We sell fruit graders to packhouses, and buyers want to handle the lane before they choose what goes on it. I'd like a short length of grading lane that stands on a table, with four kinds of carrier on one chain: for long produce like cucumbers, for apples, for stone fruit and for citrus. They have to be the real carriers, because each kind is then repeated along our full lanes. Count on 2,000 such lengths a year, most of it going into running machines.

Long produce and apples ride on both sides of the chain: up to 0.7 kg a side for long produce, 0.4 kg for an apple. Stone fruit goes to 0.25 kg and citrus to 0.7 kg. Stone fruit from 55 mm and citrus from 80 mm must be turned all round under a camera. Everything gets weighed on the move and let go at a chosen outlet, with the lane running at 1 m/s. Nothing that travels may carry wiring. We'll build the machine's frame to suit, so it may push, lift or rub on the carriers as they pass. Packhouses are damp, with juice and dust about, and I want no grease near fruit.

Our drive heads take ANSI C2050 chain on 24-tooth sprockets. The frame bolts on from below with M6 nuts in a 6 mm slot. Supply is 24 V DC through a four-pole M8 connector, 50 W at most. The length has to travel in a case of 520 x 360 x 200 mm inside and weigh under 2.5 kg. We have saws, mills, lathes and an assembly hall, and regular suppliers for castings, sheet work, plastic and rubber mouldings, springs, extrusions, weldments, gears and catalogue parts.

---

The carriers have to hold fruit, offer it to a scale, let it go on command and be ready again, all without power on board. The frame may push them, so weight and passing contact can do the work. Each carrier is held up by a latch. Releasing the latch lets it fall, and a fixed ramp further on raises it again. A motor or solenoid on each carrier would need wiring that travels. A fixed cam under every outlet would need none, but would empty every carrier there.

**What the chain can carry**

C2050 has a pitch of 31.75 mm. I buy it in stainless, with a 6.2 mm hole in the middle of each plate. Carriers bolted to attachment links would need tools for every change. Instead each carrier has two moulded tongues that snap 5.9 mm studs into those holes from outside, which leaves the chain's inside free for the sprocket. A stud bends its tongue 3.5 mm on the way over an outer plate. With 1.6 mm at the root and 15 mm of length, that is 1.5 × 1.6 × 3.5 / 15² = 3.7% strain, or about 3% with the tongue's taper, which suits acetal for occasional fitting.

The chain runs on the ridge of a polyethylene strip in an aluminium rail. Fruit on one side tries to roll the carrier over. With 0.7 kg on one finger, 76 mm out, and reactions some 25 mm apart, the strip sees 6.9 × 76 / 25 = 21 N. So every carrier has shoes over the strip's lips and hooks 3 mm under them, which let it roll by only 0.9°.

Round a sprocket with 24 teeth at the chain's own pitch, each link turns 15°. The smallest carriers sit on every link, so they can be only 26.5 mm long. At the foot of their legs, 15.5 mm below the chain, 1.7 mm is left between neighbours.

**Long produce and apples**

Long produce lies across three fingers on each side, but it may rest on one alone. That gives 6.9 N at 54 mm from the pivot, or 371 N mm. A latch close to the pivot, with a 12 mm lever, would have to hold 31 N. I let the finger arch over the chain and hold its tail on the other side. The lever becomes 30 mm and the load 12 N. Over the chain the finger is about 6 mm deep and at least 4 mm wide, so it sees under 10 MPa in PA6-GF30. A consequence is that a finger is released by the ejector on the opposite side.

An apple needs a bed, so its carrier is a comb with five pairs of tines. The comb's pivot lies under a cover and there is no room for a long tail. The latch hooks over a stud near the pivot and takes 3.9 × 71 / 12.2 = 23 N. In both latches the load passes through the latch's own pivot, so it neither opens nor jams the hook. Fingers drop 45° and combs 65°.

**Turning fruit, then tipping it**

Stone fruit and citrus sit in a cradle with slots. A roller of three discs rises through the slots, and the fruit then rests between its own carrier's roller and a neighbour's. A belt on the frame turns them. A fixed cup with a spinning pad would need a drive in each cup.

The stone-fruit roller is 62 mm across and lifts 32 mm; the citrus one is 82 mm and lifts 40 mm. With carriers every three pitches, a 55 mm fruit stands 2 mm or more clear of its cradle. The citrus carriage is 118.5 mm long, so its carriers repeat every four pitches, and an 80 mm fruit clears too.

The cradle's pivot lies only 5 mm beyond the fruit's middle. Citrus then leans on its prop with 6.9 × 5 / 14 = 2.5 N, and the trigger stays light. The price is a slow start. The ejector passes in 20 to 40 ms, before the cradle has moved far, so the wedge pushes the trigger over centre and a toggle spring keeps it open. The tipping cradle pushes it back.

**Letting go at 1 m/s**

A latch toe on the saddles is 6.2 mm long and passes in about 6 ms. A solenoid that struck it directly would have to hit that moment with a stroke that takes 20 ms. Instead the solenoid raises a wedge beforehand, and the chain drives the toe along it. The latches let go at about 9° and the wedge swings them 18°.

Each solenoid pulls 6 mm on a 13 mm crank, which turns 28°. It gives 10 N hot at the start of its stroke, when nothing rests on the wedge. I estimate that a loaded comb latch pushes back with 26 N at the plunger, against a rated hold of 60 N. Each coil takes 0.83 A to pull and 0.6 A to hold. The 60 N need 0.83 A: at 0.35 A as little as 60 × (0.35 / 0.83)² = 11 N would be left, and at 0.6 A it is 31 N. The coil's 29 Ω then give off 10.4 W, where 20 W at 25% duty allows 5 W. On a table the controller therefore keeps each coil on for at most a quarter of any minute. But one outlet may take most of the fruit, so in a running lane the solenoid must bear the 10.4 W without a pause. Which one does and still fits has to be worked out, for a dropped finger clears the present coil by only 3 mm.

**Pieces and how they are made**

A year takes 12,000 fingers and 16,000 saddle latches, so everything on the carriers that isn't metal is injection moulded. Pivots are 4.5 mm moulded trunnions, snapped into 4.75 mm seats. Steel pins would add at least one piece to each joint. Polyamide runs dry on acetal, so saddles and carriages are acetal, while latches, triggers and yokes are PA6. Fingers, combs and cradles carry fruit at a distance and get glass-filled PA6. Covers and discs are polypropylene. The seats face away from the main load where I can manage it, and every deep wall has draft.

Rail and strip are constant sections, so they are extruded and sawn. The rail is 42 mm wide and 52 mm high, with 2 mm walls and 6 mm slots at both sides and underneath. Axles are turned and knurled in stainless 303, for the discs to be pressed on. The two kinds of bracket are flat or once bent, and are cut by laser in stainless 304. The two feet are cut from the same steel, 1.9 mm thick, and bent like a hat, so that they lie flat on the table. One M6 screw holds each in the rail's lower slot; lengths for running machines go without. The flaps that carry the wedges are moulded in polyethylene and turn on bought 8 mm spacers.

Chain, solenoids, socket, spacers, nuts and screws are bought. The near solenoid's leads cross the rail through two grommets to the socket on the far side. Each grommet's 5 mm bore lets the crimped receptacles through.

**Putting it together**

The strip and slot nuts slide into the rail, and two dog-point screws hold the strip. Socket, feet and ejectors follow. On the bench, fingers, combs, latches, cradles and yokes snap into their carriers. The outer discs go on last. The six carriers clip onto the loose chain, and the chain slides onto the strip from the end. In service a carrier comes off whole, but only where the chain has left the strip.

**Check against the brief**

- Standing on a table: met, on two removable feet under the rail's ends, 35 mm high and 120 mm wide. A comb dropped 65° reaches some 29 mm below the rail's foot, and its tip, 94 mm out, sinks another 1.5 mm as the carrier rolls by 0.9°, which leaves 4 mm above the table. On the rail alone, long produce and an apple on the same side would tip the length, with 6.9 × 55 + 3.9 × 90 = 730 N mm against 22.2 × 21 = 466. On the feet it is 34.3 × 60 = 2,058 N mm against 6.9 × 76 + 3.9 × 111 = 957.
- Case: met. It measures 463 x 322 x 174 mm with the rollers down and the feet off, for 520 x 360 x 200 mm inside. On its feet it is 174 + 35 = 209 mm high, so they are unscrewed with a 4 mm key and lie in the 57 mm left at one end.
- Mass under 2.5 kg: not shown. I estimate 2.4 kg, of which the feet with their screws and nuts take 0.13 kg, and sealed solenoids may weigh more. All pieces must be weighed, and the rail lightened if they come to too much. On a table the present coils bear the 10.4 W for 5 / 10.4 = 48% of the time.
- Supply: met. Both coils pulling take 2 × 24 × 0.83 = 40 W of the 50 W allowed, through a four-pole M8 socket.
- Frame slot, and no wiring that travels: met. The lower slot is 6.2 mm wide at its mouth and takes M6 nuts, and all leads stay on the rail.
- Fruit loads: missed in the comb saddle's stop, and not shown elsewhere. At rest the latches take 12 and 23 N and the citrus prop 2.5 N, but the stress in their hooks, studs and seats has to be worked out. The stiffness of the loaded carriers, the latches when fruit drops in hard, and the landing of a dropped carrier with its fruit are to be tested. I estimate up to 42 MPa in the comb saddle's stop. Acetal bears only some 30 MPa over millions of landings, so that shelf must be thickened.
- Sprocket: met for the finger saddles, with 1.7 mm, if your 24 teeth are spaced at the chain's 31.75 mm. On a standard sprocket of 15.875 mm pitch each link turns 30°, and the saddles would collide and have to be shorter. Which do your drive heads have? The long carriers are to be tested on it.
- Turning the fruit: in a lane of one kind it is lifted clear of its cradle; how well the rollers grip and turn it is to be tested. On this mixed length each cradle has a roller on one side only, so it shows the motion but can't turn a fruit. A second carrier of each kind would outgrow the case, at 463 + 95 + 127 = 685 mm: will the motion do for your buyers?
- Weighing: to be tested. Cradles float 2.8 mm. Fingers and combs are lifted about their pivots, so their reading depends on where the fruit lies. How to correct for that has to be worked out.
- Release at 1 m/s: missed in a running lane, as the present solenoids can't hold without a pause. The rest is to be tested. Slope and toe take about 25 of the 31.75 mm between neighbouring fingers, and the lane moves 20 mm during a stroke. The flap must therefore start to rise before the last toe of the previous group is clear. The hold at 0.6 A needs the same test. So does the gap between a dropped finger or comb and a raised flap: 2 mm, of which I estimate 0.2 is left with all play taken up. The moulding tolerances must be summed first.
- No grease: met for the carriers' pivots, which run dry. Their wear, above all where glass-filled trunnions turn in acetal, and the chain's life without grease are to be tested.
- Damp: missed for the solenoids, whose coils and tabs are open. Juice will reach them, so both must be sealed. How has to be worked out together with the solenoid that holds without a pause, and then tested. Juice and dust may also make the latches stick: I'll try it, and if they do, their springs must be stronger.

One weakness is in the finger's shape. Its outer flank rises 26.6°, so at 45° of drop it falls only 18.4°. Round produce rolls off. A curved banana has to slide, and leaves only if its friction is below 0.33. I'll try that on the first mouldings; if one stays on, the flank must be flatter or the drop larger.

**Not ready yet, for a table or a running lane**

The model below still lacks a thicker stop in the comb saddle, and sealed solenoids that bear the 0.6 A without a pause. No ejector goes into a running lane without them, and no length to a buyer without its feet, the thicker stop, sealed solenoids and the tests above.

design.py (build123d, millimetres) builds the pieces and their assembly, and ends with product, the parts list, where each made piece names the folder of its shop programs. Its other words: bodies: what moves as one, the first standing still; joins: how the copies of a body hold; joints: a tree, each at 0 in the pose drawn; stops: copies that meet at the end of a range; loops: pins that close a linkage; springs: their two ends; cables: drawn only; order: each copy with the way it comes from, and how far; show: about six seconds of the product at work; stands: false if it is held, hung or bolted down; mounted: what a wall, door or bench holds; part_of: the larger machine; carries: the load of its use; yearly: how many are made in a year; spec: the ratings, loads, sizes and flows of such a product; drives: what moves each axis; tools: tool points with their payload. Part 1 of 3:

FILE: design.py
"""A length of fruit grading lane with four carriers: fingers for long produce, combs for apples, and a roller and cradle each for stone fruit and citrus."""

from math import acos, atan2, cos, degrees, dist, hypot, radians, sin, tan

from build123d import *


# ---- Mouldings and pivots
DRAFT, DEEP_DRAFT, SHUT_OFF_DRAFT = 1, 0.6, 4
PIN_D, PIN_RUN, PLUNGER_PIN = 3, 3.15, 10
TRUNNION_D, SEAT_D, SEAT_THROAT, SEAT_LEDGE, SEAT_RIM = 4.5, 4.75, 3.8, 1.4, 4.6  # every pivot is a pair of moulded trunnions, snapped past barbs of 0.35 into open seats
HUB_R, HUB_CORE, END_PLAY, BLADE_HALF, INSIDE_R = 3.6, 2.1, 0.2, 2, 1.3

# ---- Rail and wear strip
RAIL_L, RAIL_H, RAIL_WALL = 400, 52, 2
RAIL_HEAD, RAIL_BODY, RAIL_FLANGE = 11, 18.5, 21  # half widths
FOOT_H, FLANGE_Z, FLANGE_T = 5, 39, 3
SLOT_Z, SLOT_MOUTH, SLOT_ROOM, SLOT_BACK, SLOT_LIP, SLOT_DEEP = 19, 3.1, 5.7, 3, 3, 9.2  # slot 6 of aluminium framing, for M6 slot nuts
KEY_NECK, KEY_FOOT, KEY_Z, KEY_PLAY, KEY_LIFT = 4, 6.5, 44, 0.5, 0.2  # the slot that holds the strip: the set screws clamp its foot to the near wall, which centres it
KEY_R = 0.5  # the corners of the foot and of the slot's lips, for the strip to enter
STRIP_Z, RIDGE_Z, RIDGE_HALF = 69, 72, 4.3
STRIP_WEB, STRIP_LIP, LIP_Z = 10.5, 14, 66  # half widths, and the underside of the lips that hold the carriers down
SET_SCREW_X, SET_SCREW_Z, SET_SCREW_L = (-20, 20), 47, 6
DOG_D, DOG_L, DOG_HOLE = 2.5, 2, 2.8  # ISO 4028: the set screws' dogs enter holes through the strip's foot

# ---- Chain, ANSI C2050 with a hole in the middle of each plate
PITCH, ROLLER_D, CHAIN_PIN_D, CHAIN_PIN_L = 31.75, 10.16, 5.08, 20.3
PLATE_H, PLATE_T, PLATE_HOLE, INNER_HALF, OUTER_HALF = 15, 2.03, 6.2, 4.75, 6.95
CHAIN_Z = RIDGE_Z + ROLLER_D / 2
BEND_X, SPROCKET_TEETH = -136, 24
MAIN_LINKS, END_LINKS = 10, 3
LINK_ENDS = [(-PITCH / 2, 0), (PITCH / 2, 0)]

# ---- Saddles and carriages; on all carriers z = 0 is the chain's axis
WALL_IN, WALL_OUT, LEG_IN, LEG_OUT = 10.4, 13, 14.5, 17
ROOF_Z, DECK_Z, ROOF_TOP, STEP_Z, LEG_Z = PLATE_H / 2, 9.7, 10, -5, -15.5
SHOE_Z, HOOK_Y, HOOK_Z = STRIP_Z - CHAIN_Z + 0.15, 11, LIP_Z - CHAIN_Z - 0.25  # shoes over the strip's lips and hooks under them let a carrier roll 0.9 degrees
FINGER_HOOKS, COMB_HOOKS = [(0, 6.5)], [(-23, 9), (23, 9)]
HOOK_RAMP, MOUTH = (1.5, 0.7), (2, 0.8)  # run and rise of the lead-ins on hooks, shoes and legs, for the joints between strips
END_PLATE_IN, END_PLATE_T, END_PLATE_TOP, STOP_RIB_T = 8.6, 3.2, 24.8, 2.3
FINGER_SADDLE_L, COMB_SADDLE_L = 26.5, 76  # finger saddles clear each other round the sprocket

# ---- Clips: a tongue on each side snaps its stud into the middle hole of a link's plate, and leaves the chain's inside free for the sprocket
TONGUE_HALF, TONGUE_Z, TONGUE_T = 3.6, (-3.3, 15), (1.2, 1.6)  # at the tip and at the root; it bends 3.5 over the outer plates, a strain of 3%
STUD_D, STUD_Y, STUD_NOSE = 5.9, 5.5, 1.5
CLIP_GAP, CLIP_HALF, CLIP_OUT, CLIP_TOP = 1.2, 7.4, 12, 17.5

# ---- Latches, as (y, z): a sprung lever hangs beside the carrier's leg, and the ejector's flap wedges its toe outward
LATCH_AT, LATCH_X, LATCH_HUB, LEVER_HALF = (20.5, 10), (2.8, 5.7), 3, 2.5  # on finger and comb saddles
TOE_R, TOE_Z, TOE_H, TOE_END = 1, -13.3, 0.8, 9
TOE_BEVEL, TOE_TIP_R = 40, 0.6  # the toe's sole falls outward over its whole width, so that the flap's crest wedges it out wherever play has left the two
LATCH_THROW, TRIGGER_THROW = 18, 10.3  # degrees by which the flap swings a saddle's latch and a cradle's trigger
FINGER_LATCH_STOP, COMB_LATCH_STOP, TRIGGER_STOP = 21.3, 24, 15.4  # pulled further, they meet the clip, the cover and the cradle's hub
SPRING_WIRE, SPRING_R, SPRING_PITCH, SPRING_TURNS, SPRING_LEG, SPRING_HOOK, SPRING_BEND = 0.35, 3.5, 0.4, 4, 7.9, 3.5, 0.8
SPRING_X, SPRING_HOLE, SPRING_PRELOAD = 6.2, 1.6, 120  # wound up so far, it shuts a latch with 3.3 N mm

# ---- Finger, as (y, z, corner radius): it arches over the chain, and the latch on the other side holds its tail down
FINGER_X, FINGER_AT, FINGER_DROP, FINGER_LIFT = -3.5, (22, 34), 45, 6  # dropped, its belly hangs plumb beside the saddle, and its sole clears the coils by 3
FINGER_STOP_Z = -7.4  # the rib that stops it lies level with the shoes, far below the pivot, for the produce lands on the dropped finger
FINGER_BACK = [(-17.2, 42.5), (-10, 48.5, 8), (27, 49.5, 14), (76, 25.5, 12), (123, 49, 4), (127, 44)]
FINGER_SOLE = [(116, -2, 1.5), (65, -2, 2)]
FINGER_NOTCH = [(53, 10, 1), (57.5, 19, 2.5), (52, 22, 2.5), (48, 15, 1)]
FINGER_ARCH = [(32.5, 30.5, 4), (18, 30, 3), (14.5, 42.4, 4), (-9.5, 42.4, 2), (-12.3, 39.8, 2)]
TAIL_END = [(-12.5, 31.3, 1), (-16.9, 31.8, 1.5), (-16.9, 39)]
TAIL_STUD, TAIL_STUD_R = (-14.6, 37.5), 2.1  # it lands on the saddle when the tab has lifted the finger to be weighed
CATCH_R, CATCH_ARC = 26.7, (108, 117)  # the tail's ledge is an arc about the latch's pivot, 4.2 long
FINGER_HOOK = [(22.5, 21, 4), (11.5, 26.2, 2), (7.2, 29.2, 2)], [(11.7, 36.1), (6.2, 38.6, 1.5), (3, 35.8, 2), (3.2, 27.8, 5), (9.5, 23.2, 5), (18, 18.6, 2)]  # up to the catch, and back down
FINGER_TAB = [(123, 34.4), (142, 36, 1), (142, 33.6, 1), (126.2, 32.2), (125.7, 30), (123, 30)]
BEAD_HALF, BEAD_H, TAB_HALF = 2.7, 3.2, 7.5
BAND_OUT, BAND_FLARE = 5.5, (38, 62)  # over the chain the bead widens, away from the opposite finger

# ---- Comb and cover
COMB_X, COMB_LINK = -79, 2
COMB_AT, COMB_STUD, COMB_STUD_HALF, COMB_DROP, COMB_LIFT = (40, 3), (37.5, 15), 2, 65, 10  # under the cover the latch hooks over this stud
COMB_HOOK_X, COMB_HOOK_BACK, COMB_HOOK_R = 6.4, 5.2, 1.1  # hook and stud reach so far along the lane; the depth of the hook's back, and the radius in its throat
COMB_SHELF_Z, COMB_SHELF_T, COMB_SHELF_END, COMB_STOP_ARM, FOOT_Z = -2.7, 3.5, 34.5, 9, -3  # the comb's heel lands on the shelf, and its spur under it
COMB_SPUR_ARM, COMB_SPUR_ROOT = 19, 27  # the spur reaches to the shelf's root, for the apple lands on the dropped comb
TINES = [(67, 11, 33), (88, 3, 33), (111, -3, 33), (134, 1.5, 30), (154, 8, 25)]  # y, z at the spine, reach along the rail
TINE_RISE, TINE_START = 20, 3
TINE_ROOT, TINE_TIP = (1.9, 2.8), (1.7, 2.3)  # half width and half height
SPINE_ROOT, SPINE_TIP, SPINE_T = (50, 19.5), (161, 6), 3.6
SPINE = [SPINE_ROOT, *[t[:2] for t in TINES], SPINE_TIP]
SPINE_HALVES = [4.8, 4.8, 4, 3, 3, 2.8, 2.6]  # half widths at the root, the tines and the tip
COMB_RIB = [(70, -0.5), (88, -4), (111, -8), (134, -4), (139, -0.5), (142, FOOT_Z), (147, FOOT_Z), (153, 6)]  # with the foot for the weigh plate
COVER_L, COVER_WALL = 92, 2
COVER_RIDGE, COVER_EAVE, COVER_HEM, COVER_INNER_Z = (9, 41), (52, 24.5), (57, 4), 28
COVER_SLOT_HALF, COVER_SLOT_Y, HEM_Y = 5.4, 49, 56.7
COVER_NOTCH_HALF, COVER_NOTCH_Z, COVER_RIB_X, COVER_RIB_END = 8, 7, 10, 17  # the spine passes under the hem
EAR_X, EAR_Z, EAR_HALF, EAR_T, BOSS_R, PILOT_D, COVER_SCREW_HOLE = (-28, 18), 18, 4.8, 3, 3.3, 2.3, 3.3
EAR_WALL, EAR_TOP, GUSSET_Y = 1.6, 30, 30  # each ear is a cup, and two gussets tie it to the roof

# ---- Cradle pivot and trigger, as (y, z) with the trigger at +y: the pivot lies 5 beyond the fruit, and the trigger's arm props the post
POST_AT, TRIGGER_AT, CRADLE_TIP, CRADLE_FLOAT = (-5, 14), (20.5, 27.5), 45, 2.8
POST_HALF_T, POST_HALF_W, CROSS_WALL_TOP = 1.8, 4.7, 35
PROP_AT, PROP_DEEP, PROP_DIP = (-16, 28), 3.8, (-4, 24.4, 28.6)  # a stud behind the post bears on the arm's end, square to the trigger's pivot
STOP_AT, STOP_R, STOP_SLOPE = (-5, 34), 3.3, 70  # a hollow bar on the post's other face; tipped, it lands on a face of the cross wall too steep to lift the trunnions
CRADLE_OVER = 1.2  # the bar lets the cradle go so far past upright, for the arm to rise behind the stud
PADDLE_AT, PADDLE_R, TRIGGER_RESET = (-15.5, 13.4), 1.2, 6  # a paddle on the tipping cradle lifts the arm back over centre, to that angle
TOGGLE_AT, TOGGLE_HOLE, TOGGLE_REACH, TOGGLE_CENTRE = (-4.5, 26.6), 1.2, 33.2, 8  # a spring spreads between arm and cross wall: past that angle it holds the trigger open
TOGGLE_R, TOGGLE_RISE, TOGGLE_COILS, TOGGLE_PRELOAD = 2.2, 2.8, 5, 30  # its coil stands above the line between its hooks; it holds either end with 4 N mm
STUB_AT, STUB_R, STUB_END, LEVER_WALL = (27.5, -18.5), 3.4, 13.6, 1.5  # the small trigger's stub, for the fixed cam that empties the lane's last outlet
BAR_R, BAR_END, LEVER_FROM, LEVER_RIB, LEVER_RECESS = 2.75, -26, -1.5, 2.4, (-12.5, 23.5)  # the large trigger's pivot bar, and its ribbed lever

# ---- Rollers and their carriages; x runs from the cradle's post toward the roller
AXLE_D, AXLE_END_D, AXLE_L, AXLE_SHOULDER, AXLE_BORE = 8, 6, 54, 13.3, 8.25
AXLE_CHAMFER, SHOULDER_CHAMFER, DISC_GRIP, BORE_LEAD, MID_BOSS = 0.5, 0.3, 0.1, 0.5, 6.6
LAND_HALF, LAND_Z = 2.9, 20  # a moulded bore grips the knurl with a straight land, and has draft beyond it
CHEEK_IN, CHEEK_HALF, CHEEK_FOOT, CHEEK_LIP = 9.2, 11, 22, 4  # the cheeks that guide a roller's yoke end deep in the grooves
YOKE_Y, YOKE_DEEP, YOKE_BRIDGE, YOKE_PLAY = (6.8, 9.05, 12.8), 30, (27, 29.2, -25), 0.2  # inner face, plate and runners
RUNNER_IN, RUNNER_OUT, RUNNER_BARB, BARB_Z = 3.8, 6, 6.9, -19  # the runners' feet snap past the cheeks' lips, and stop on them at full lift
WINDOW_Z = 4.5  # below this the chain lies open between a carriage's legs
DISC_WALL, DISC_RIBS, DISC_RIB_T, RIM_R = 2.5, 6, 1.4, 1.5
# At full lift the small roller takes fruit of 50 across and more off its cradle, and the large one fruit of 70 and more
SMALL = dict(x=-19, turn=0, link=4, ends=(-13, 73), roller=(42, 40), lift=32, skirt=LEG_Z, windows=[(-16, -8), (6, 76)], hooks=[(-1, 4.5)], end_wall=16, lever=-2.5, wall=END_PLATE_IN, waist=0,
             disc_r=31, disc_in=15.5, disc_out=24, dish_r=24, dish=2.5, hub_r=6.6, hub_end=37, mid_r=27.5, mid_half=5)
LARGE = dict(x=178.5, turn=180, link=7, ends=(-19, 99.5), roller=(55, 44.5), lift=40, skirt=-20, windows=[(5, 22)], hooks=[(-7, 6), (80, 6)], end_wall=19, lever=-15.2, wall=15.4, waist=-7,
             disc_r=41, disc_in=17, disc_out=26, dish_r=30, dish=4.5, hub_r=16, hub_end=38.5, mid_r=36, mid_half=5.5)

# ---- Cradles: heights of the bowl on a grid of x (rows) and y (columns), and a quarter of the plan
CRADLE_T = 3
CRADLE_RIB_T, CRADLE_RIB = 2, (3, 2.7, 1.6, -0.8)  # under each finger, with its depth at each row
SMALL_CRADLE = dict(step=9, across=(0, 11, 22, 30, 36, 44, 53, 64),
                    heights=[(64.5, 67, 73, 78, 80, 74, 64.5, 53), (66.5, 69, 74, 78.5, 80, 74, 64.5, 53), (72.5, 74, 76.5, 79, 80, 74, 64.5, 53),
                             (78.7, 79.5, 80, 80, 80, 74, 64.5, 53), (83.5, 83.8, 82.5, 81, 80, 74, 64.5, 53), (87, 87, 85, 82, 80, 74, 64.5, 53)],
                    plan=[(6.5, 0), (6.5, 8, 3), (33, 8.2, 2), (33, 12.6, 2), (5, 12.8, 3), (5, 28, 3), (30, 28, 3), (36, 34, 3), (35, 50, 3), (0, 50)],
                    foot=dict(y=29.5, top=25, bottom=23, z=67, web=74, holes=(-15, 15)))  # the feet pass between the roller's discs and the lifting track
LARGE_CRADLE = dict(step=11, across=(0, 12, 24, 34, 42, 50, 58, 68),
                    heights=[(75.5, 77.5, 82, 86, 87.5, 82.5, 71.5, 57), (78, 79.5, 84, 88, 90, 84.5, 73.5, 59), (83.5, 85, 88.5, 93, 94.5, 87.5, 76, 62),
                             (89.5, 90.5, 92.5, 95, 95.5, 89, 77.5, 63), (95, 96, 95.5, 95, 95, 89, 77.5, 63), (100, 101, 98, 95, 94.5, 88.5, 77, 62)],
                    plan=[(6.5, 0), (6.5, 8.5, 4), (45.5, 8.5, 2.5), (45.5, 14, 2.5), (5.5, 14, 4), (5.5, 32, 4), (28, 32, 3), (37, 40, 3), (46, 40.5, 2), (46, 47, 2), (13, 54, 4), (0, 54)],
                    foot=dict(y=34, top=22, bottom=19, z=66, web=81.5, holes=()))  # on this lane the lifting track runs between the roller's discs and the feet
FOOT_T, FOOT_HOLE_D, FOOT_HOLE_Z, FOOT_HOLE_TILT = 2.2, 4, 71.4, 30  # the holes slant, so that a drill passes under the wing

# ---- Ejectors, one for each side of the lane
SOLENOID_X, SOLENOID_Z, SOLENOID_L, SOLENOID_AXIS, SOLENOID_HOLES = -105, SLOT_Z, 58, 17.5, (-12, 12)
FRAME_T, FRAME_W, BOBBIN_R, WINDING_R, BOBBIN_ENDS = 3, 18, 14.3, 13.5, (2, 11)
PLUNGER_D, PLUNGER_IN, PLUNGER_SLOT, STROKE = 10, 30, 4, 6
TERMINAL_W, TERMINAL_T, TERMINAL_L, TERMINAL_OFFSET, RECEPTACLE_L = 2.8, 0.5, 6, 11.7, 12  # DIN 46244 tabs
BRACKET_T, BRACKET_HALF, BRACKET_ENDS, BRACKET_HOLES = 2.66, 7.5, (-61, 43), (-53, 35.5)
BRACKET_CORNER, BRACKET_HOLE, SCREW_HOLE, SINK_D, SOLENOID_SCREW_L = 4, 6.2, 3.4, 6.7, 6
BRACKET_Y = RAIL_BODY + BRACKET_T
PLUNGER_Y, POLE_X = BRACKET_Y + SOLENOID_AXIS, PLUNGER_IN + STROKE - SOLENOID_L / 2
WINDING_X = (FRAME_T + BOBBIN_ENDS[0] - SOLENOID_L / 2, SOLENOID_L / 2 - FRAME_T - BOBBIN_ENDS[1])
FLAP_X, FLAP_Z, FLAP_HUB_R, FLAP_PLAY, FLAP_SWING = -153, 32, 7.3, 0.2, 28
FLAP_PIN, FLAP_REST = (6, SOLENOID_Z - FLAP_Z), SOLENOID_Z + FRAME_W / 2 - FLAP_Z  # from the pivot: the plunger's pin, and the top of the solenoid's frame
FLAP_Y, FLAP_T, FLAP_ENDS, FLAP_STEP = (21.4, 24.3), 3, (-11, 29), 19.5  # its plate, and the thickness of the tongue in the plunger's slot
WEDGE_Y, WEDGE_Z = 19.2, 26.1  # its crest stands 2.2 off the carriers' legs and falls outward at 45 degrees: idle it passes 1.8 under the toes, and raised it moves them out by 7.3
FLAP_BODY, FLAP_WALL, FLAP_SHOULDER = [(0, 0, FLAP_HUB_R), (17, -0.5, 3), (18, 8, 3), (-4, 11.5, 3)], 2.3, 23  # its hollow body; raised, its top falls at 45 degrees, under the dropped fingers
FLAP_MOUTH, FLAP_SLANT = 2.5, 33  # from this x its outer end slants back toward the rail
BUSH_D, BUSH_BORE, BUSH_L, FLAP_SCREW_L, FLAP_POCKET = 8, 5.3, 12, 25, 10.2  # the flap turns on a spacer, and the screw's head lies deep in its hub
RIVET_NUT_HOLE, RIVET_NUT_HEAD, RIVET_NUT_L, RIVET_NUT_THREAD = 7, 1, 12, 5.5  # M5

# ---- Supply: the near leads cross the rail to an M8 socket on its far side
LEAD_X, LEAD_Z, LEAD_D, GROMMET_HOLE, GROMMET_BORE = -56, 33, 1.3, 8, 5  # the receptacles pass the grommets
SOCKET_X, SOCKET_THREAD, SOCKET_HOLE, SOCKET_TAIL, POLE_PITCH = -18, 10, 10.2, 12, 2.47
ANGLE_T, ANGLE_W, ANGLE_FOOT, ANGLE_REACH, ANGLE_SCREW_X, ANGLE_SOCKET_Z = 1.9, 18, 20, 23, 11, 14

# ---- Feet for a table, of the socket bracket's sheet: a dropped comb clears the table by 4, and fruit on one side doesn't tip the lane
STAND_X, STAND_H, STAND_HALF, STAND_TOP, STAND_W = 185, 35, 60, 25, 20  # half widths across the lane at the table and at the rail, and the width along it


def slope(angle):
    return tan(radians(angle))


def bearing(a, b):
    """Direction from a to b, in degrees."""
    return degrees(atan2(b[1] - a[1], b[0] - a[0]))


def swung(point, about, angle):
    c, s, u, v = cos(radians(angle)), sin(radians(angle)), point[0] - about[0], point[1] - about[1]
    return about[0] + u * c - v * s, about[1] + u * s + v * c


def polar(about, radius, angle):
    return swung((about[0] + radius, about[1]), about, angle)


def mirrored(*points):
    return [(-p[0], *p[1:]) for p in points]


def chain_link_x(number):
    """Middle of a link, counted from the bend."""
    return BEND_X + (number + 0.5) * PITCH


def cheek_y(z):
    """The inner face of a carriage's cheeks and of every clip."""
    return CHEEK_IN + (z - DECK_Z) * slope(DEEP_DRAFT)


def end_plate_top(y):
    return END_PLATE_TOP - y * slope(DRAFT)


def wall_faces(point, inner=END_PLATE_IN):
    """How far a cross wall's two faces lie from x = 0 at (y, z)."""
    lean = (abs(point[0]) + max(point[1] - ROOF_Z, 0)) * slope(DEEP_DRAFT)
    return inner + lean, inner + END_PLATE_T - lean


SPRING_REACH, SPRING_SPLAY = hypot(SPRING_R, SPRING_LEG), degrees(atan2(SPRING_LEG, SPRING_R))
SPRING_CLOCK = -degrees(acos((LEVER_HALF + SPRING_WIRE / 2) / SPRING_REACH)) - SPRING_SPLAY
LEVER_SHOULDER = TRIGGER_AT[1] - SPRING_REACH - 1
PROP_FACE = [polar(PROP_AT, PROP_DEEP / 2, bearing(PROP_AT, TRIGGER_AT) + side * 90) for side in (1, -1)]
TOGGLE_ANCHOR = polar(TRIGGER_AT, TOGGLE_REACH, bearing(TRIGGER_AT, TOGGLE_AT) + TOGGLE_CENTRE)
TOGGLE_HOOKS = [polar(at, (hole - SPRING_WIRE) / 2, bearing(other, at)) for at, hole, other in ((TOGGLE_AT, TOGGLE_HOLE, TOGGLE_ANCHOR), (TOGGLE_ANCHOR, SPRING_HOLE, TOGGLE_AT))]
TOGGLE_HALF, TOGGLE_LINE = dist(*TOGGLE_HOOKS) / 2, bearing(*TOGGLE_HOOKS)
TOGGLE_COIL_AT = polar(polar(TOGGLE_HOOKS[0], TOGGLE_HALF, TOGGLE_LINE), TOGGLE_RISE, TOGGLE_LINE - 90)
TOGGLE_SPLAY = degrees(acos(TOGGLE_R / hypot(TOGGLE_HALF, TOGGLE_RISE)))
TOGGLE_LEG, TOGGLE_CLOCK = TOGGLE_R * slope(TOGGLE_SPLAY), bearing(TOGGLE_COIL_AT, TOGGLE_HOOKS[0]) + TOGGLE_SPLAY
TOGGLE_TURNS = TOGGLE_COILS - (TOGGLE_SPLAY + degrees(atan2(TOGGLE_HALF, TOGGLE_RISE))) / 180
COMB_CLIP_X = chain_link_x(COMB_LINK) - COMB_X
COVER_BOSS_X = [side * x for side in (1, -1) for x in EAR_X]


# ---------------------------------------------------------------- Sketches
def outline(*corners):
    """A face through corners (u, v) or (u, v, radius)."""
    with BuildSketch() as face:
        with BuildLine():
            Polyline(*[c[:2] for c in corners], close=True)
        make_face()
        for c in corners:
            if len(c) > 2:
                fillet(face.vertices().sort_by_distance((*c[:2], 0))[0], c[2])
    return face.sketch


def both_sides(half):
    """Corners of a shape that is symmetric about v, from those of its right half."""
    return [*half, *[(-c[0], *c[1:]) for c in reversed(half) if c[0]]]


def wrapped(*circles):
    """The face inside a band drawn round circles (u, v, radius), listed anticlockwise."""
    after = [*circles[1:], circles[0]]
    normals = [bearing(a, b) - degrees(acos((a[2] - b[2]) / dist(a[:2], b[:2]))) for a, b in zip(circles, after)]
    with BuildSketch() as face:
        with BuildLine():
            for k, (a, b) in enumerate(zip(circles, after)):
                arc = CenterArc(a[:2], a[2], normals[k - 1], (normals[k] - normals[k - 1]) % 360)
                Line(arc @ 1, swung((b[0] + b[2], b[1]), b, normals[k]))
        make_face()
    return face.sketch


def discs(d, *centres):
    with BuildSketch() as face:
        with Locations(*centres):
            Circle(d / 2)
    return face.sketch


def panel(u0, u1, v0, v1):
    return outline((u0, v0), (u1, v0), (u1, v1), (u0, v1))


def drafted_plan(near, far, reach, draft=DRAFT):
    """Plan of a cross wall from x = near to far, which thins toward both sides of the lane."""
    lean = reach * slope(draft)
    return outline((near, 0), (near + lean, -reach), (far - lean, -reach), (far, 0), (far - lean, reach), (near + lean, reach))


def saddle_section(skirt, top):
    """Outside of the walls that straddle the chain, and of the legs that straddle the strip."""
    return outline(*both_sides([(LEG_OUT, skirt), (LEG_OUT, STEP_Z, 1), (WALL_OUT, STEP_Z + 1, INSIDE_R), (WALL_OUT, top, 2), (0, top + 0.3)]))


def chain_section(bottom, mouth=0):
    """The room for chain and strip inside a saddle; a mouth widens it at the legs and shoes."""
    shoe, leg = SHOE_Z + mouth, LEG_IN + mouth
    return outline(*both_sides([(leg + (shoe - bottom) * slope(DRAFT), bottom), (leg, shoe, 0.6), (WALL_IN + (ROOF_Z - shoe) * slope(DRAFT), shoe), (WALL_IN, ROOF_Z, INSIDE_R)]))


def cheek_room(top):
    """The room between a carriage's cheeks, above its roof."""
    return outline(*both_sides([(cheek_y(DECK_Z), DECK_Z, INSIDE_R), (cheek_y(top), top)]))


def seat(at, opens, travel=0):
    """A trunnion's seat, open in that direction: room to float by travel, two barbs, and their lead-in."""
    r, throat, ledge = SEAT_D / 2, SEAT_THROAT / 2, SEAT_LEDGE + travel
    half = [(r, 0), (r, ledge), (throat, ledge), (throat, ledge + 0.6), (r + 0.3, ledge + 2.5), (r + 0.3, ledge + 5)]
    with BuildSketch() as face:
        with BuildLine():
            Polyline(*both_sides(half))
            ThreePointArc((-r, 0), (0, -r), (r, 0))
        make_face()
    return Pos(*at) * Rot(0, 0, opens - 90) * face.sketch


def spring_hole(at):
    """The hole in a cross wall, against whose side a latch's spring hooks."""
    angle = SPRING_CLOCK - 360 * SPRING_TURNS - SPRING_SPLAY
    return discs(SPRING_HOLE, polar(polar(at, SPRING_REACH, angle), (SPRING_HOLE - SPRING_WIRE) / 2, angle - 90))


# ---------------------------------------------------------------- Rail, strip and chain
def rail_section():
    wall, back = RAIL_WALL, RAIL_BODY - SLOT_DEEP
    bevel = SLOT_ROOM - SLOT_BACK
    slot = both_sides([(SLOT_MOUTH, -1), (SLOT_MOUTH, SLOT_LIP), (SLOT_ROOM, SLOT_LIP), (SLOT_ROOM, SLOT_DEEP - bevel), (SLOT_BACK, SLOT_DEEP)])
    low, high, inner, flank = SLOT_Z - SLOT_ROOM - wall, SLOT_Z + SLOT_ROOM + wall, RAIL_BODY - wall, bevel + 1.2
    with BuildSketch() as face:
        add(outline(*both_sides([(RAIL_FLANGE, 0, 0.8), (RAIL_FLANGE, FOOT_H, 1), (RAIL_BODY, FOOT_H + 1.5), (RAIL_BODY, FLANGE_Z), (RAIL_FLANGE, FLANGE_Z, 0.8),
                                 (RAIL_FLANGE, FLANGE_Z + FLANGE_T, 1), (RAIL_HEAD, FLANGE_Z + FLANGE_T), (RAIL_HEAD, RAIL_H, 1)])))
        add(outline(*slot), mode=Mode.SUBTRACT)
        for side in (-1, 1):
            add(outline(*[(side * (RAIL_BODY - v), SLOT_Z + u) for u, v in slot]), mode=Mode.SUBTRACT)
        add([panel(KEY_PLAY - KEY_FOOT, KEY_FOOT, KEY_Z, RAIL_H - wall), panel(-KEY_NECK, KEY_NECK, RAIL_H - wall, RAIL_H + 1)], mode=Mode.SUBTRACT)
        fillet([v for v in face.vertices() if v.Y > KEY_Z and abs(v.X) < KEY_NECK + KEY_PLAY], KEY_R)
        add(outline(*both_sides([(SLOT_ROOM + wall - flank, SLOT_DEEP + wall), (SLOT_ROOM + wall, SLOT_DEEP + wall - flank), (SLOT_ROOM + wall, wall + 0.5, 1), (inner, wall + 0.5, 1), (inner, low, 1),
                                 (back - wall + flank, low), (back - wall, low + flank), (back - wall, high - flank), (back - wall + flank, high), (inner, high, 0.8),
                                 (inner, FLANGE_Z + 0.5, 0.8), (RAIL_HEAD - wall, FLANGE_Z + 0.5), (RAIL_HEAD - wall, KEY_Z - wall, 1)])), mode=Mode.SUBTRACT)
    return face.sketch


def make_rail():
    with BuildPart() as rail:
        extrude(Plane.YZ * rail_section(), amount=RAIL_L / 2, both=True)
        extrude(Plane.XZ * discs(4, *[(x, SET_SCREW_Z) for x in SET_SCREW_X]), amount=-RAIL_BODY, mode=Mode.SUBTRACT)  # M4
        extrude(Plane.XZ * discs(GROMMET_HOLE, (LEAD_X, LEAD_Z)), amount=RAIL_FLANGE, both=True, mode=Mode.SUBTRACT)
        extrude(Plane.XZ * discs(RIVET_NUT_HOLE, (FLAP_X, FLAP_Z)), amount=RAIL_FLANGE, both=True, mode=Mode.SUBTRACT)
    return rail.part


def strip_section():
    neck, foot, lip = KEY_NECK - KEY_PLAY, KEY_FOOT - KEY_PLAY, RAIL_H - RAIL_WALL - KEY_LIFT
    return outline(*both_sides([(foot, KEY_Z + KEY_PLAY, KEY_R), (foot, lip, KEY_R), (neck, lip), (neck, RAIL_H), (STRIP_WEB, RAIL_H),
                                (STRIP_WEB, LIP_Z), (STRIP_LIP, LIP_Z), (STRIP_LIP, STRIP_Z), (RIDGE_HALF, STRIP_Z), (RIDGE_HALF, RIDGE_Z)]))


def make_wear_strip():
    """The chain's rollers run on its ridge, and its plates on either side of it."""
    with BuildPart() as strip:
        extrude(Plane.YZ * strip_section(), amount=RAIL_L / 2, both=True)
        extrude(Plane.XZ * discs(DOG_HOLE, *[(x, SET_SCREW_Z) for x in SET_SCREW_X]), amount=KEY_FOOT, both=True, mode=Mode.SUBTRACT)
    return strip.part


def link_plates(half):
    with BuildPart() as plates:
        with BuildSketch(Plane.XZ.offset(half), Plane.XZ.offset(-half - PLATE_T)):
            SlotCenterToCenter(PITCH, PLATE_H)
            Circle(PLATE_HOLE / 2, mode=Mode.SUBTRACT)
        extrude(amount=PLATE_T)
    return plates.part


def make_outer_link():
    with BuildPart() as link:
        add(link_plates(OUTER_HALF))
        extrude(Plane.XZ * discs(CHAIN_PIN_D, *LINK_ENDS), amount=CHAIN_PIN_L / 2, both=True)
    return link.part


def make_inner_link():
    with BuildPart() as link:
        add(link_plates(INNER_HALF))
        extrude(Plane.XZ * discs(ROLLER_D, *LINK_ENDS), amount=INNER_HALF, both=True)
        extrude(Plane.XZ * discs(CHAIN_PIN_D + 0.1, *LINK_ENDS), amount=OUTER_HALF, both=True, mode=Mode.SUBTRACT)
    return link.part


# ---------------------------------------------------------------- Saddles, latches, fingers and combs
def chain_room(start, end, bottom):
    """The tunnel through a carrier from x = start to end, with a mouth at both ends."""
    run, rise = MOUTH
    with BuildPart() as room:
        for x, mouth in ((start - 1, rise), (start, rise), (start + run, 0), (end - run, 0), (end, rise), (end + 1, rise)):
            with BuildSketch(Plane.YZ.offset(x)):
                add(chain_section(bottom, mouth))
        loft(ruled=True)
    return room.part


def hook(x, half, side):
    """Reaches under the strip's lip, so that fruit on one side doesn't overturn the chain."""
    with BuildPart() as body:
        extrude(Plane.XY.offset(HOOK_Z) * panel(x - half, x + half, *sorted((side * HOOK_Y, side * (LEG_IN + 1)))), amount=LEG_Z - HOOK_Z, taper=DRAFT)
    return body.part


def hook_window(x, half, side):
    """The opening in a leg through which the mould forms a hook's top, with a ramp at both ends."""
    run, rise = HOOK_RAMP
    face = outline(*[(x + u, v) for u, v in both_sides([(half + 0.2 - run, HOOK_Z), (half + 0.2, HOOK_Z - rise), (half + 0.2, SHOE_Z)])])
    with BuildPart() as window:
        extrude(Plane.XZ.offset(-side * HOOK_Y) * face, amount=8, dir=(0, side, 0), taper=-DRAFT)
    return window.part


def clip_frames(x, top):
    """The two walls on the roof from which the tongues hang."""
    with BuildPart() as frames:
        extrude(Plane.XZ.offset(CLIP_OUT) * panel(x - CLIP_HALF, x + CLIP_HALF, ROOF_Z + 1, top), amount=3 - CLIP_OUT / 2, taper=-DRAFT)
        extrude(Plane.YZ.offset(x) * outline(*both_sides([(cheek_y(z), z) for z in (0, top + 1)])), amount=2 * CLIP_HALF, both=True, mode=Mode.SUBTRACT)
        mirror(about=Plane.XZ)
    return frames.part


def clip_window(x, side):
    """The opening round a tongue."""
    half, (tip, root) = TONGUE_HALF + CLIP_GAP, TONGUE_Z
    with BuildPart() as window:
        extrude(Plane.XZ.offset(-side * (CHEEK_IN - 1)) * panel(x - half, x + half, tip - CLIP_GAP, root), amount=10, dir=(0, side, 0), taper=-DEEP_DRAFT)
    return window.part


def clip_shaft(x, side):
    """The opening in the roof through which the mould forms a stud's top."""
    half = TONGUE_HALF + CLIP_GAP
    with BuildPart() as shaft:
        extrude(panel(x - half, x + half, *sorted((side * (STUD_Y - 1), side * cheek_y(0)))), amount=ROOF_TOP + 1, dir=(0, 0, 1), taper=-DEEP_DRAFT)
    return shaft.part


def stud_ramp():
    """The underside of a stud, which the link's plate wedges aside as the carrier is pushed on."""
    return [(STUD_Y, STUD_NOSE), (cheek_y(0), -STUD_D / 2)]


def clip_tongues(x):
    (tip, root), (thin, thick) = TONGUE_Z, TONGUE_T
    inner = [(cheek_y(root + 1), root + 1), (cheek_y(0), 0), (cheek_y(-tip + 1), tip - 1)]
    with BuildPart() as tongues:
        blade = outline((x - TONGUE_HALF, root + 1), (x - TONGUE_HALF, tip, 3), (x + TONGUE_HALF, tip, 3), (x + TONGUE_HALF, root + 1))
        extrude(Plane.XZ.offset(1 - CHEEK_IN) * blade, amount=4, dir=(0, 1, 0), taper=DEEP_DRAFT)
        extrude(Plane.YZ.offset(x) * outline(*inner, (inner[2][0] + thin, tip - 1), (inner[0][0] + thick, root + 1)), amount=CLIP_HALF, both=True, mode=Mode.INTERSECT)
        with BuildPart():
            extrude(Plane.XZ.offset(-STUD_Y) * discs(STUD_D, (x, 0)), amount=STUD_Y - CHEEK_IN - 0.5, dir=(0, -1, 0))
            extrude(Plane.YZ.offset(x) * outline(*stud_ramp(), (CLIP_OUT, -STUD_D / 2), (CLIP_OUT, STUD_D), (STUD_Y + 0.2, STUD_D)), amount=STUD_D, both=True, mode=Mode.INTERSECT)
        mirror(about=Plane.XZ)
    return tongues.part


def openings(clip_x, hooks):
    return [cut for side in (-1, 1) for cut in (clip_window(clip_x, side), clip_shaft(clip_x, side), *[hook_window(*at, side) for at in hooks])]


def cross_wall(face, cuts, side, inner=END_PLATE_IN):
    """A wall across the lane on that side of x = 0; it thins toward both ends and, above the roof, toward its top."""
    near, far = sorted((side * inner, side * (inner + END_PLATE_T)))
    lean = 50 * slope(DEEP_DRAFT)
    with BuildPart() as wall:
        for z, thinner in ((LEG_Z, 0), (ROOF_Z, 0), (ROOF_Z + 50, lean)):
            with BuildSketch(Plane.XY.offset(z)):
                add(drafted_plan(near + thinner, far - thinner, 50, DEEP_DRAFT))
        loft(ruled=True)
        extrude(Plane.YZ * (face - cuts), amount=inner + 2 * END_PLATE_T, both=True, mode=Mode.INTERSECT)
    return wall.part


def stop_rib(z, thick, end, reach):
    """A shelf on an end plate, with its underside at z, out to y = end and along the lane to x = reach."""
    with BuildPart() as rib:
        extrude(Plane.XZ.offset(-cheek_y(z)) * panel(-END_PLATE_IN - 1, reach, z, z + thick), amount=end - cheek_y(z), dir=(0, 1, 0), taper=DEEP_DRAFT)
    return rib.part


def saddle(length, plate, cuts, rib, clip_x, hooks, bosses=()):
    """Clips over the chain, and carries the pivots of both sides in two end plates."""
    with BuildPart() as body:
        extrude(Plane.YZ * saddle_section(LEG_Z, ROOF_TOP), amount=length, both=True)
        extrude(drafted_plan(-length / 2, length / 2, LEG_OUT + 1), amount=-2 * LEG_Z, both=True, mode=Mode.INTERSECT)
        add([*[cross_wall(plate, cuts, side) for side in (-1, 1)], rib, rib.rotate(Axis.Z, 180), clip_frames(clip_x, CLIP_TOP)])
        for x in bosses:
            extrude(Plane.XY.offset(EAR_Z) * discs(2 * BOSS_R, (x, 0)), amount=ROOF_Z - EAR_Z, taper=-DRAFT)
            extrude(Plane.XY.offset(EAR_Z) * discs(PILOT_D, (x, 0)), amount=ROOF_Z + 1.5 - EAR_Z, mode=Mode.SUBTRACT)
        add(chain_room(-length / 2, length / 2, LEG_Z - 1), mode=Mode.SUBTRACT)
        add([hook(*at, side) for at in hooks for side in (-1, 1)])
        add(openings(clip_x, hooks), mode=Mode.SUBTRACT)
        add(clip_tongues(clip_x))
    return body.part


def with_mirror(*faces):
    return [*faces, *[face.mirror(Plane.YZ) for face in faces]]


def finger_saddle_cuts():
    """Seats, spring holes, and the hollow between the ears, in which the tails' studs land."""
    (y, z), floor = FINGER_AT, swung(TAIL_STUD, FINGER_AT, FINGER_LIFT)[1] - TAIL_STUD_R
    hollow = outline(*both_sides([(y - SEAT_RIM, floor, 1), (y - SEAT_RIM, z + 2 * SEAT_RIM)]))
    return [hollow, *with_mirror(seat(FINGER_AT, 90), seat(LATCH_AT, 0), spring_hole(LATCH_AT))]


def make_finger_saddle():
    """A block little wider than its latches; a dropped finger's belly lands on the rib below the clip."""
    (y, z), (latch_y, latch_z), rim = FINGER_AT, LATCH_AT, SEAT_RIM
    plate = outline(*both_sides([(LEG_OUT - 1.5, STEP_Z - 1), (LEG_OUT, latch_z - rim - 0.3, 2), (latch_y + rim - 0.4, latch_z - rim, 1), (latch_y + rim - 0.4, latch_z + rim + 0.5, 1),
                                 (latch_y - 1, latch_z + 2 * rim, 4), (latch_y - 1, z - 2 * rim, 4), (y + rim, z - rim + 1, 3), (y + rim, z + rim - 0.4, 1), (0, z + rim)]))
    rib = stop_rib(FINGER_STOP_Z, STOP_RIB_T, swung(FINGER_SOLE[1], FINGER_AT, -FINGER_DROP)[0], FINGER_X + BLADE_HALF)
    return saddle(FINGER_SADDLE_L, plate, finger_saddle_cuts(), rib, 0, FINGER_HOOKS)


def comb_saddle_cuts():
    return with_mirror(seat(COMB_AT, 0), seat(LATCH_AT, 90), spring_hole(LATCH_AT))


def make_comb_saddle():
    (y, z), (latch_y, latch_z), rim = COMB_AT, LATCH_AT, SEAT_RIM
    plate = outline(*both_sides([(LEG_OUT - 1.5, STEP_Z - 1), (LEG_OUT - 1, COMB_SHELF_Z - 0.3), (y - rim, COMB_SHELF_Z), (y + rim - 0.4, z - rim, 1), (y + rim - 0.4, z + rim, 1), (latch_y + rim, z + rim + 0.5, 1),
                                 (latch_y + rim, latch_z + rim - 0.4, 1), (COVER_RIB_END + 0.5, latch_z + rim - 0.2), (COVER_RIB_END, end_plate_top(COVER_RIB_END), 1), (0, END_PLATE_TOP)]))
    with BuildPart() as body:
        add(saddle(COMB_SADDLE_L, plate, comb_saddle_cuts(), stop_rib(COMB_SHELF_Z, COMB_SHELF_T, COMB_SHELF_END, BLADE_HALF - 0.4), COMB_CLIP_X, COMB_HOOKS, COVER_BOSS_X))
        on_roof = body.edges().filter_by_position(Axis.Z, ROOF_TOP + 0.1, ROOF_TOP + 0.25)
        fillet([e for e in on_roof if END_PLATE_IN < abs(e.center().X) < END_PLATE_IN + END_PLATE_T], 0.8)
    return body.part


def hub_core(at, waist):
    """Hubs are cored from both ends; the pins meet at x = waist."""
    with BuildPart() as core:
        extrude(Plane.YZ.offset(waist) * discs(HUB_CORE, at), amount=20, both=True, taper=-DEEP_DRAFT)
    return core.part


def pivot_hub(at, radius, parting, far_wall=END_PLATE_IN):
    """A hub along x between two cross walls, with a trunnion in each; it is thickest at x = parting."""
    with BuildPart() as hub:
        for side, (inner, outer) in ((1, wall_faces(at)), (-1, wall_faces(at, far_wall))):
            extrude(Plane.YZ.offset(parting) * discs(2 * radius, at), amount=side * (inner - END_PLAY) - parting, taper=DEEP_DRAFT)
            extrude(Plane.YZ.offset(parting) * discs(TRUNNION_D, at), amount=side * (outer + 0.5) - parting)
        ends = hub.faces().filter_by(Axis.X).sort_by(Axis.X)
        chamfer(ends[0].edges() + ends[-1].edges(), 0.3)
    return hub.part


def lever_side(at):
    """The lever from a latch's pivot down to its toe, which rests against the carrier's leg; the spring hooks over its outer edge."""
    y, z = at
    tip = (y + LEVER_HALF, TOE_Z - (y + LEVER_HALF - LEG_OUT) * slope(TOE_BEVEL), TOE_TIP_R)
    return outline((y - LEVER_HALF, z), (LEG_OUT, TOE_Z + TOE_H), (LEG_OUT, TOE_Z, TOE_R), tip, (y + LEVER_HALF, z))


def latch(at, arm, toe, far_wall=END_PLATE_IN, waist=0):
    """Hub, lever and an arm of that side view; toe: the lever's foot, where it reaches further along the lane."""
    middle, half = sum(LATCH_X) / 2, (LATCH_X[1] - LATCH_X[0]) / 2
    with BuildPart() as body:
        extrude(Plane.YZ.offset(middle - half) * (lever_side(at) + arm), amount=2 * half, dir=(1, 0, 0))
        add(pivot_hub(at, LATCH_HUB, middle, far_wall))
        for face, end in toe:
            extrude(Plane.YZ.offset(middle) * face, amount=abs(end - middle), dir=(end - middle, 0, 0), taper=DEEP_DRAFT)
        add(hub_core(at, waist), mode=Mode.SUBTRACT)
    return body.part


def saddle_latch(arm):
    return latch(LATCH_AT, arm, [(lever_side(LATCH_AT) & panel(0, 2 * LEG_OUT, 2 * TOE_Z, TOE_Z + TOE_H), TOE_END)])


def catch_arc(radius, turn=0):
    """Corners of the faces by which latch and finger bear on each other; the load passes through the latch's pivot."""
    start, end = (angle + turn for angle in CATCH_ARC)
    return [polar(LATCH_AT, radius, start), (*polar(LATCH_AT, radius / cos(radians(end - start) / 2), (start + end) / 2), 0.9 * radius), polar(LATCH_AT, radius, end)]


def make_finger_latch():
    """Its hook reaches over the clip and holds the opposite finger's tail down; the tail pushes the sloping head aside as the finger is lifted."""
    (y, z), (up, down) = LATCH_AT, FINGER_HOOK
    return saddle_latch(outline((y + LEVER_HALF, z), *up, *reversed(catch_arc(CATCH_R + 0.04, 0.7)), *down, (y - LEVER_HALF, z)))


def make_comb_latch():
    """Its hook lies over the comb's stud, which lifts the sloping nose as the comb is raised."""
    r, reach = COMB_STUD_HALF, dist(LATCH_AT, COMB_STUD) + COMB_STUD_HALF
    throat, back, place = r + 0.4, r + 0.4 + COMB_HOOK_BACK, Pos(*LATCH_AT) * Rot(0, 0, bearing(LATCH_AT, COMB_STUD))
    hook = outline((0, -LEVER_HALF), (reach - 11, -1, 3), (reach - 7, throat, 2), (reach, throat, COMB_HOOK_R), (reach, -1.2), (reach + 1, -1.2), (reach + 4.6, r + 1.5, 1), (reach + 0.5, back, 3), (reach - 9, back + 0.4, 6), (0, LEVER_HALF))
    with BuildPart() as body:
        add(saddle_latch(place * hook))
        extrude(Plane.YZ.offset(LATCH_X[1]) * (place * (hook - discs(2 * SPRING_R + 3, (0, 0)))), amount=COMB_HOOK_X - LATCH_X[1], dir=(1, 0, 0))
    return body.part


def make_finger():
    """A blade with a rounded bead for the produce to lie on, and a tab for the weigh rail and for the ramp that latches it again."""
    def lowered(by):
        return [(c[0], c[1] - by, *c[2:]) for c in FINGER_BACK]

    middle, sunk = Plane.YZ.offset(FINGER_X), lowered(BEAD_H / 2)
    root, crown, tip = mirrored(*catch_arc(CATCH_R))
    plan = [(BEAD_HALF, -30), (BEAD_HALF, 140), (-BEAD_HALF, 140), (-BEAD_HALF, BAND_FLARE[1], 40), (-BAND_OUT, BAND_FLARE[0], 40), (-BAND_OUT, -30)]
    with BuildPart() as finger:
        extrude(middle * outline(*FINGER_BACK, *reversed(lowered(BEAD_H))), amount=BAND_OUT + 1, both=True, taper=DEEP_DRAFT)
        extrude(Pos(FINGER_X, 0) * outline(*plan), amount=60, both=True, mode=Mode.INTERSECT)
        fillet([e for e in finger.edges() if abs(e.center().X - FINGER_X) > BEAD_HALF - 0.1 and e.bounding_box().size.Y > 0.3], 0.65)
        blade = outline((sunk[0][0] + 0.5, sunk[0][1]), *sunk[1:-1], (sunk[-1][0] - 0.5, sunk[-1][1]), (FINGER_TAB[-1][0] + 2, FINGER_TAB[-1][1] + 1),
                        *FINGER_SOLE, *FINGER_NOTCH, *FINGER_ARCH, root, crown, tip, (tip[0], tip[1] - 0.8), *TAIL_END)
        extrude(middle * blade, amount=BLADE_HALF, both=True)
        extrude(middle * outline(*FINGER_TAB), amount=TAB_HALF, both=True, taper=DRAFT)
        extrude(middle * discs(2 * TAIL_STUD_R, TAIL_STUD), amount=-END_PLATE_IN - END_PLATE_T - FINGER_X, taper=DEEP_DRAFT)
        add(pivot_hub(FINGER_AT, HUB_R, FINGER_X))
        add(hub_core(FINGER_AT, FINGER_X), mode=Mode.SUBTRACT)
    return finger.part


def comb_rib():
    """The rib under the spine; round the pivot it has the stud's horn, a heel and a spur."""
    (y, z), (stud_y, stud_z) = COMB_AT, COMB_STUD
    at_heel, at_spur = ((y - arm - CHEEK_IN) * slope(DEEP_DRAFT) for arm in (COMB_STOP_ARM, COMB_SPUR_ARM))
    heel = swung((y - COMB_STOP_ARM, COMB_SHELF_Z + COMB_SHELF_T - at_heel), COMB_AT, -COMB_LIFT)
    spur, throat = (swung((at, COMB_SHELF_Z + at_spur), COMB_AT, COMB_DROP) for at in (y - COMB_SPUR_ARM, COMB_SHELF_END + 1))
    root = [(y + COMB_SPUR_ROOT, z - HUB_R - 0.5, 3), (spur[0] + 3, spur[1], 1), spur, (*throat, 2), (y + 1, z - HUB_R - 0.5), (y - HUB_R + 1, z - HUB_R / 2), heel, (stud_y - 3, stud_z + 3, 3)]
    return outline(*root, *[(y, z - 0.5) for y, z in SPINE[:-1]], *reversed(COMB_RIB))


def make_comb():
    """A dished spine with five pairs of rising tines, on a rib that carries the pivot, the latch's stud and a foot."""
    with BuildPart() as comb:
        extrude(Plane.XY.offset(SPINE_ROOT[1]) * panel(-BLADE_HALF, BLADE_HALF, LATCH_AT[0], SPINE_TIP[0]), amount=40, dir=(0, 0, -1), taper=DRAFT)
        extrude(Plane.YZ * comb_rib(), amount=2 * BLADE_HALF, both=True, mode=Mode.INTERSECT)
        add(pivot_hub(COMB_AT, HUB_R, 0))
        add(hub_core(COMB_AT, 0), mode=Mode.SUBTRACT)
        with BuildSketch(Plane.YZ):
            with Locations(COMB_STUD):
                RectangleRounded(2 * COMB_STUD_HALF, 2 * COMB_STUD_HALF, 0.7, rotation=bearing(LATCH_AT, COMB_STUD))
        extrude(amount=COMB_HOOK_X, taper=DEEP_DRAFT)
        extrude(Plane.YZ * discs(HUB_CORE, COMB_STUD), amount=-BLADE_HALF, mode=Mode.SUBTRACT)
        for (y, z), half in zip(SPINE, SPINE_HALVES):
            with BuildSketch(Plane.XZ.offset(-y)):
                with Locations((0, z)):
                    RectangleRounded(2 * half, SPINE_T, 1.2)
        loft(ruled=True)
        for y, z, reach in TINES:
            for side in (-1, 1):
                add(tine(y, z, reach, side))
    return comb.part


def tine(y, z, reach, side):
    sections = [(0.5, TINE_START, [0.6 * v for v in TINE_ROOT]), (TINE_START, TINE_START, TINE_ROOT)]
    sections += [(x, x, [full * v for v in TINE_TIP]) for x, full in ((reach, 1), (reach + 1, 0.85), (reach + 1.6, 0.5))]
    with BuildPart() as body:
        for x, risen, (wide, high) in sections:
            with BuildSketch(Plane.YZ.offset(side * x)):
                with Locations((y, z + (risen - TINE_START) * slope(TINE_RISE))):
                    Ellipse(wide, high)
        loft(ruled=True)
    return body.part


def cover_rim_z(y):
    """The cover's lower rim falls from the inner wall to the hem."""
    return COVER_INNER_Z + (COVER_HEM[1] - COVER_INNER_Z) * (y - COVER_RIDGE[0]) / (COVER_HEM[0] - COVER_RIDGE[0])

def cover_body(wall, bottom):
    """The cover's outside, or with a wall its room, down to z = bottom."""
    (y0, z0), (y1, z1), (y2, z2) = COVER_RIDGE, COVER_EAVE, COVER_HEM
    fall, flare = (z0 - z1) / (y1 - y0), (y2 - y1) / (z1 - z2)
    roof, skirt = wall * hypot(1, fall), wall * hypot(1, flare)
    eave_y = (y1 - skirt + flare * (z1 - z0 + roof - fall * y0)) / (1 - flare * fall)
    with BuildPart() as body:
        side_view = outline((y0 + wall - (z0 - bottom) * slope(DRAFT), bottom), (y2 - skirt + (z2 - bottom) * flare, bottom),
                            (eave_y, z0 - roof - fall * (eave_y - y0), 3 - wall), (y0 + wall, z0 - roof - fall * wall, 2.5 - wall))
        extrude(Plane.YZ * side_view, amount=COVER_L, both=True)
        half = COVER_L / 2 - wall
        extrude(Plane.XZ * outline(*both_sides([(half - bottom * slope(DRAFT), bottom), (half - 2 * z0 * slope(DRAFT), 2 * z0)])), amount=-2 * y2, mode=Mode.INTERSECT)
    return body.part


def cover_slot():
    with BuildPart() as slot:
        extrude(Plane.XY.offset(-20) * panel(-COVER_SLOT_HALF - 0.8, COVER_SLOT_HALF + 0.8, COVER_SLOT_Y - 0.8, 70), amount=50, taper=DRAFT)
        extrude(Plane.XY.offset(COVER_NOTCH_Z) * panel(-COVER_NOTCH_HALF, COVER_NOTCH_HALF, COVER_SLOT_Y + 2, 70), amount=-20, taper=-DRAFT)
    return slot.part


def make_cover():
    """Screwed to the comb saddle by two ears; two ribs rest on the saddle's end plates."""
    with BuildPart() as cover:
        add(cover_body(0, 0))
        fillet([e for e in cover.edges() if abs(e.center().X) > COVER_L / 2 - 2 and e.center().Z > 1], 1.5)
        add(cover_body(COVER_WALL, -1), mode=Mode.SUBTRACT)
        add(cover_trim(), mode=Mode.SUBTRACT)
        for x in EAR_X:
            add([cover_ear(x), *[cover_gusset(x + side * (EAR_HALF - EAR_WALL / 2 - 0.2)) for side in (-1, 1)]])
        for side in (-1, 1):
            add(cover_rib(side * COVER_RIB_X))
        add(cover_slot(), mode=Mode.SUBTRACT)
    return cover.part


def cover_ear(x):
    def plan(half, end):
        return outline((x - half, end), (x - half, -half, half - 0.5), (x + half, -half, half - 0.5), (x + half, end))

    with BuildPart() as ear:
        extrude(Plane.XY.offset(EAR_Z) * plan(EAR_HALF, COVER_RIDGE[0] + 1), amount=EAR_TOP - EAR_Z, taper=DEEP_DRAFT)
        extrude(Plane.XY.offset(EAR_Z + EAR_T) * plan(EAR_HALF - EAR_WALL, COVER_RIDGE[0] - 1), amount=EAR_TOP, taper=-DEEP_DRAFT, mode=Mode.SUBTRACT)
        extrude(Plane.XY.offset(EAR_Z) * discs(COVER_SCREW_HOLE, (x, 0)), amount=EAR_T, mode=Mode.SUBTRACT)
    return ear.part


def cover_gusset(x):
    (y, top), fall = COVER_RIDGE, (COVER_RIDGE[1] - COVER_EAVE[1]) / (COVER_EAVE[0] - COVER_RIDGE[0])
    with BuildPart() as gusset:
        extrude(Plane.XY.offset(top) * panel(x - EAR_WALL / 2, x + EAR_WALL / 2, 0, GUSSET_Y + 1), amount=EAR_Z - 1 - top, taper=DEEP_DRAFT)
        roof = [(at, top - COVER_WALL + 0.3 - fall * (at - y)) for at in (GUSSET_Y, y + 1)]
        side_view = outline((y + 1, EAR_Z + 1), (y + 2 * COVER_WALL, EAR_Z + 1), (GUSSET_Y, roof[0][1] - COVER_WALL), *roof)
        extrude(Plane.YZ * side_view, amount=COVER_L, both=True, mode=Mode.INTERSECT)
    return gusset.part


def cover_tongue(x):
    return outline((x - EAR_HALF, EAR_Z), (x + EAR_HALF, EAR_Z), (x + EAR_HALF + 1.5, COVER_INNER_Z + 5), (x - EAR_HALF - 1.5, COVER_INNER_Z + 5))


def cover_trim():
    """All that lies below the cover's rim, but for the tongues that reach down to its ears."""
    with BuildPart() as trim:
        extrude(Plane.YZ * outline((0, cover_rim_z(0)), (HEM_Y, cover_rim_z(HEM_Y)), (HEM_Y, 10), (70, 10), (70, -10), (0, -10)), amount=COVER_L, both=True)
        for x in EAR_X:
            extrude(Plane.XZ * cover_tongue(x), amount=-COVER_RIDGE[0] - 2 * COVER_WALL, mode=Mode.SUBTRACT)
    return trim.part


def cover_rib(x):
    y0, y1, top = COVER_RIDGE[0] + 1, COVER_RIB_END, COVER_RIDGE[1]
    with BuildPart() as rib:
        extrude(Plane.XY.offset(top) * panel(x - 0.75, x + 0.75, y0 - 1, y1), amount=END_PLATE_TOP - 1 - top, taper=DEEP_DRAFT)
        seat = [(y, end_plate_top(y)) for y in (y0, y1 + 1)]
        extrude(Plane.YZ * outline(*seat, (y1 + 1, top - 4.5), (y0, top - COVER_WALL)), amount=COVER_L, both=True, mode=Mode.INTERSECT)
    return rib.part


# ---------------------------------------------------------------- Roller carriages, rollers and cradles
def clip_x(size):
    return abs(chain_link_x(size["link"]) - size["x"])


def trigger_side(size):
    """Turns pivot and trigger, which are drawn with the trigger at +y, to the near side of a carriage."""
    return Rot(0, 0, 180 - size["turn"])


def carriage_cuts():
    """The cradle's seat with a slit beside it, the hollow whose ends stop the post's bar, and the trigger's seat and spring hole."""
    (y, z), back = POST_AT, swung(STOP_AT, POST_AT, CRADLE_OVER)[0] - STOP_R
    touch = polar(swung(STOP_AT, POST_AT, -CRADLE_TIP), STOP_R, STOP_SLOPE - 90)
    floor, slit, landed = z + CRADLE_FLOAT + SEAT_RIM - 0.4, y + SEAT_RIM + 1.6, [(*polar(touch, -STOP_R, STOP_SLOPE), INSIDE_R), polar(touch, 2, STOP_SLOPE)]
    hollow = outline((back, CROSS_WALL_TOP + 2), (back, floor + 4), (y - SEAT_D / 2, floor), (y + SEAT_RIM, floor), (y + SEAT_RIM, z - 1, 0.7), (slit, z - 1, 0.7), (slit, floor + 0.5),
                     *landed, (landed[1][0], CROSS_WALL_TOP + 2))
    return [hollow + seat(POST_AT, 90, CRADLE_FLOAT - 0.2), seat(TRIGGER_AT, 90), discs(SPRING_HOLE, TOGGLE_ANCHOR)]


def carriage_walls(size):
    """Two cross walls carry the cradle and, in a lug beside the chain, its trigger."""
    (y, z), rim = TRIGGER_AT, SEAT_RIM
    face = outline((WALL_OUT - 1, WINDOW_Z + 1), (WALL_OUT + 1, z - 12, 4), (y + rim, z - 3, 4), (y + rim, z + rim - 0.4, 1), (y - 3, z + rim - 0.2), (y - rim - 1, CROSS_WALL_TOP - 0.3, 1), (0, CROSS_WALL_TOP),
                   (-WALL_OUT - 2, CROSS_WALL_TOP - 0.3, 1.5), (-WALL_OUT - 2, ROOF_TOP + 2, 4), (1 - WALL_OUT, WINDOW_Z + 1))
    return [trigger_side(size) * cross_wall(face, carriage_cuts(), side, inner) for side, inner in ((1, END_PLATE_IN), (-1, size["wall"]))]
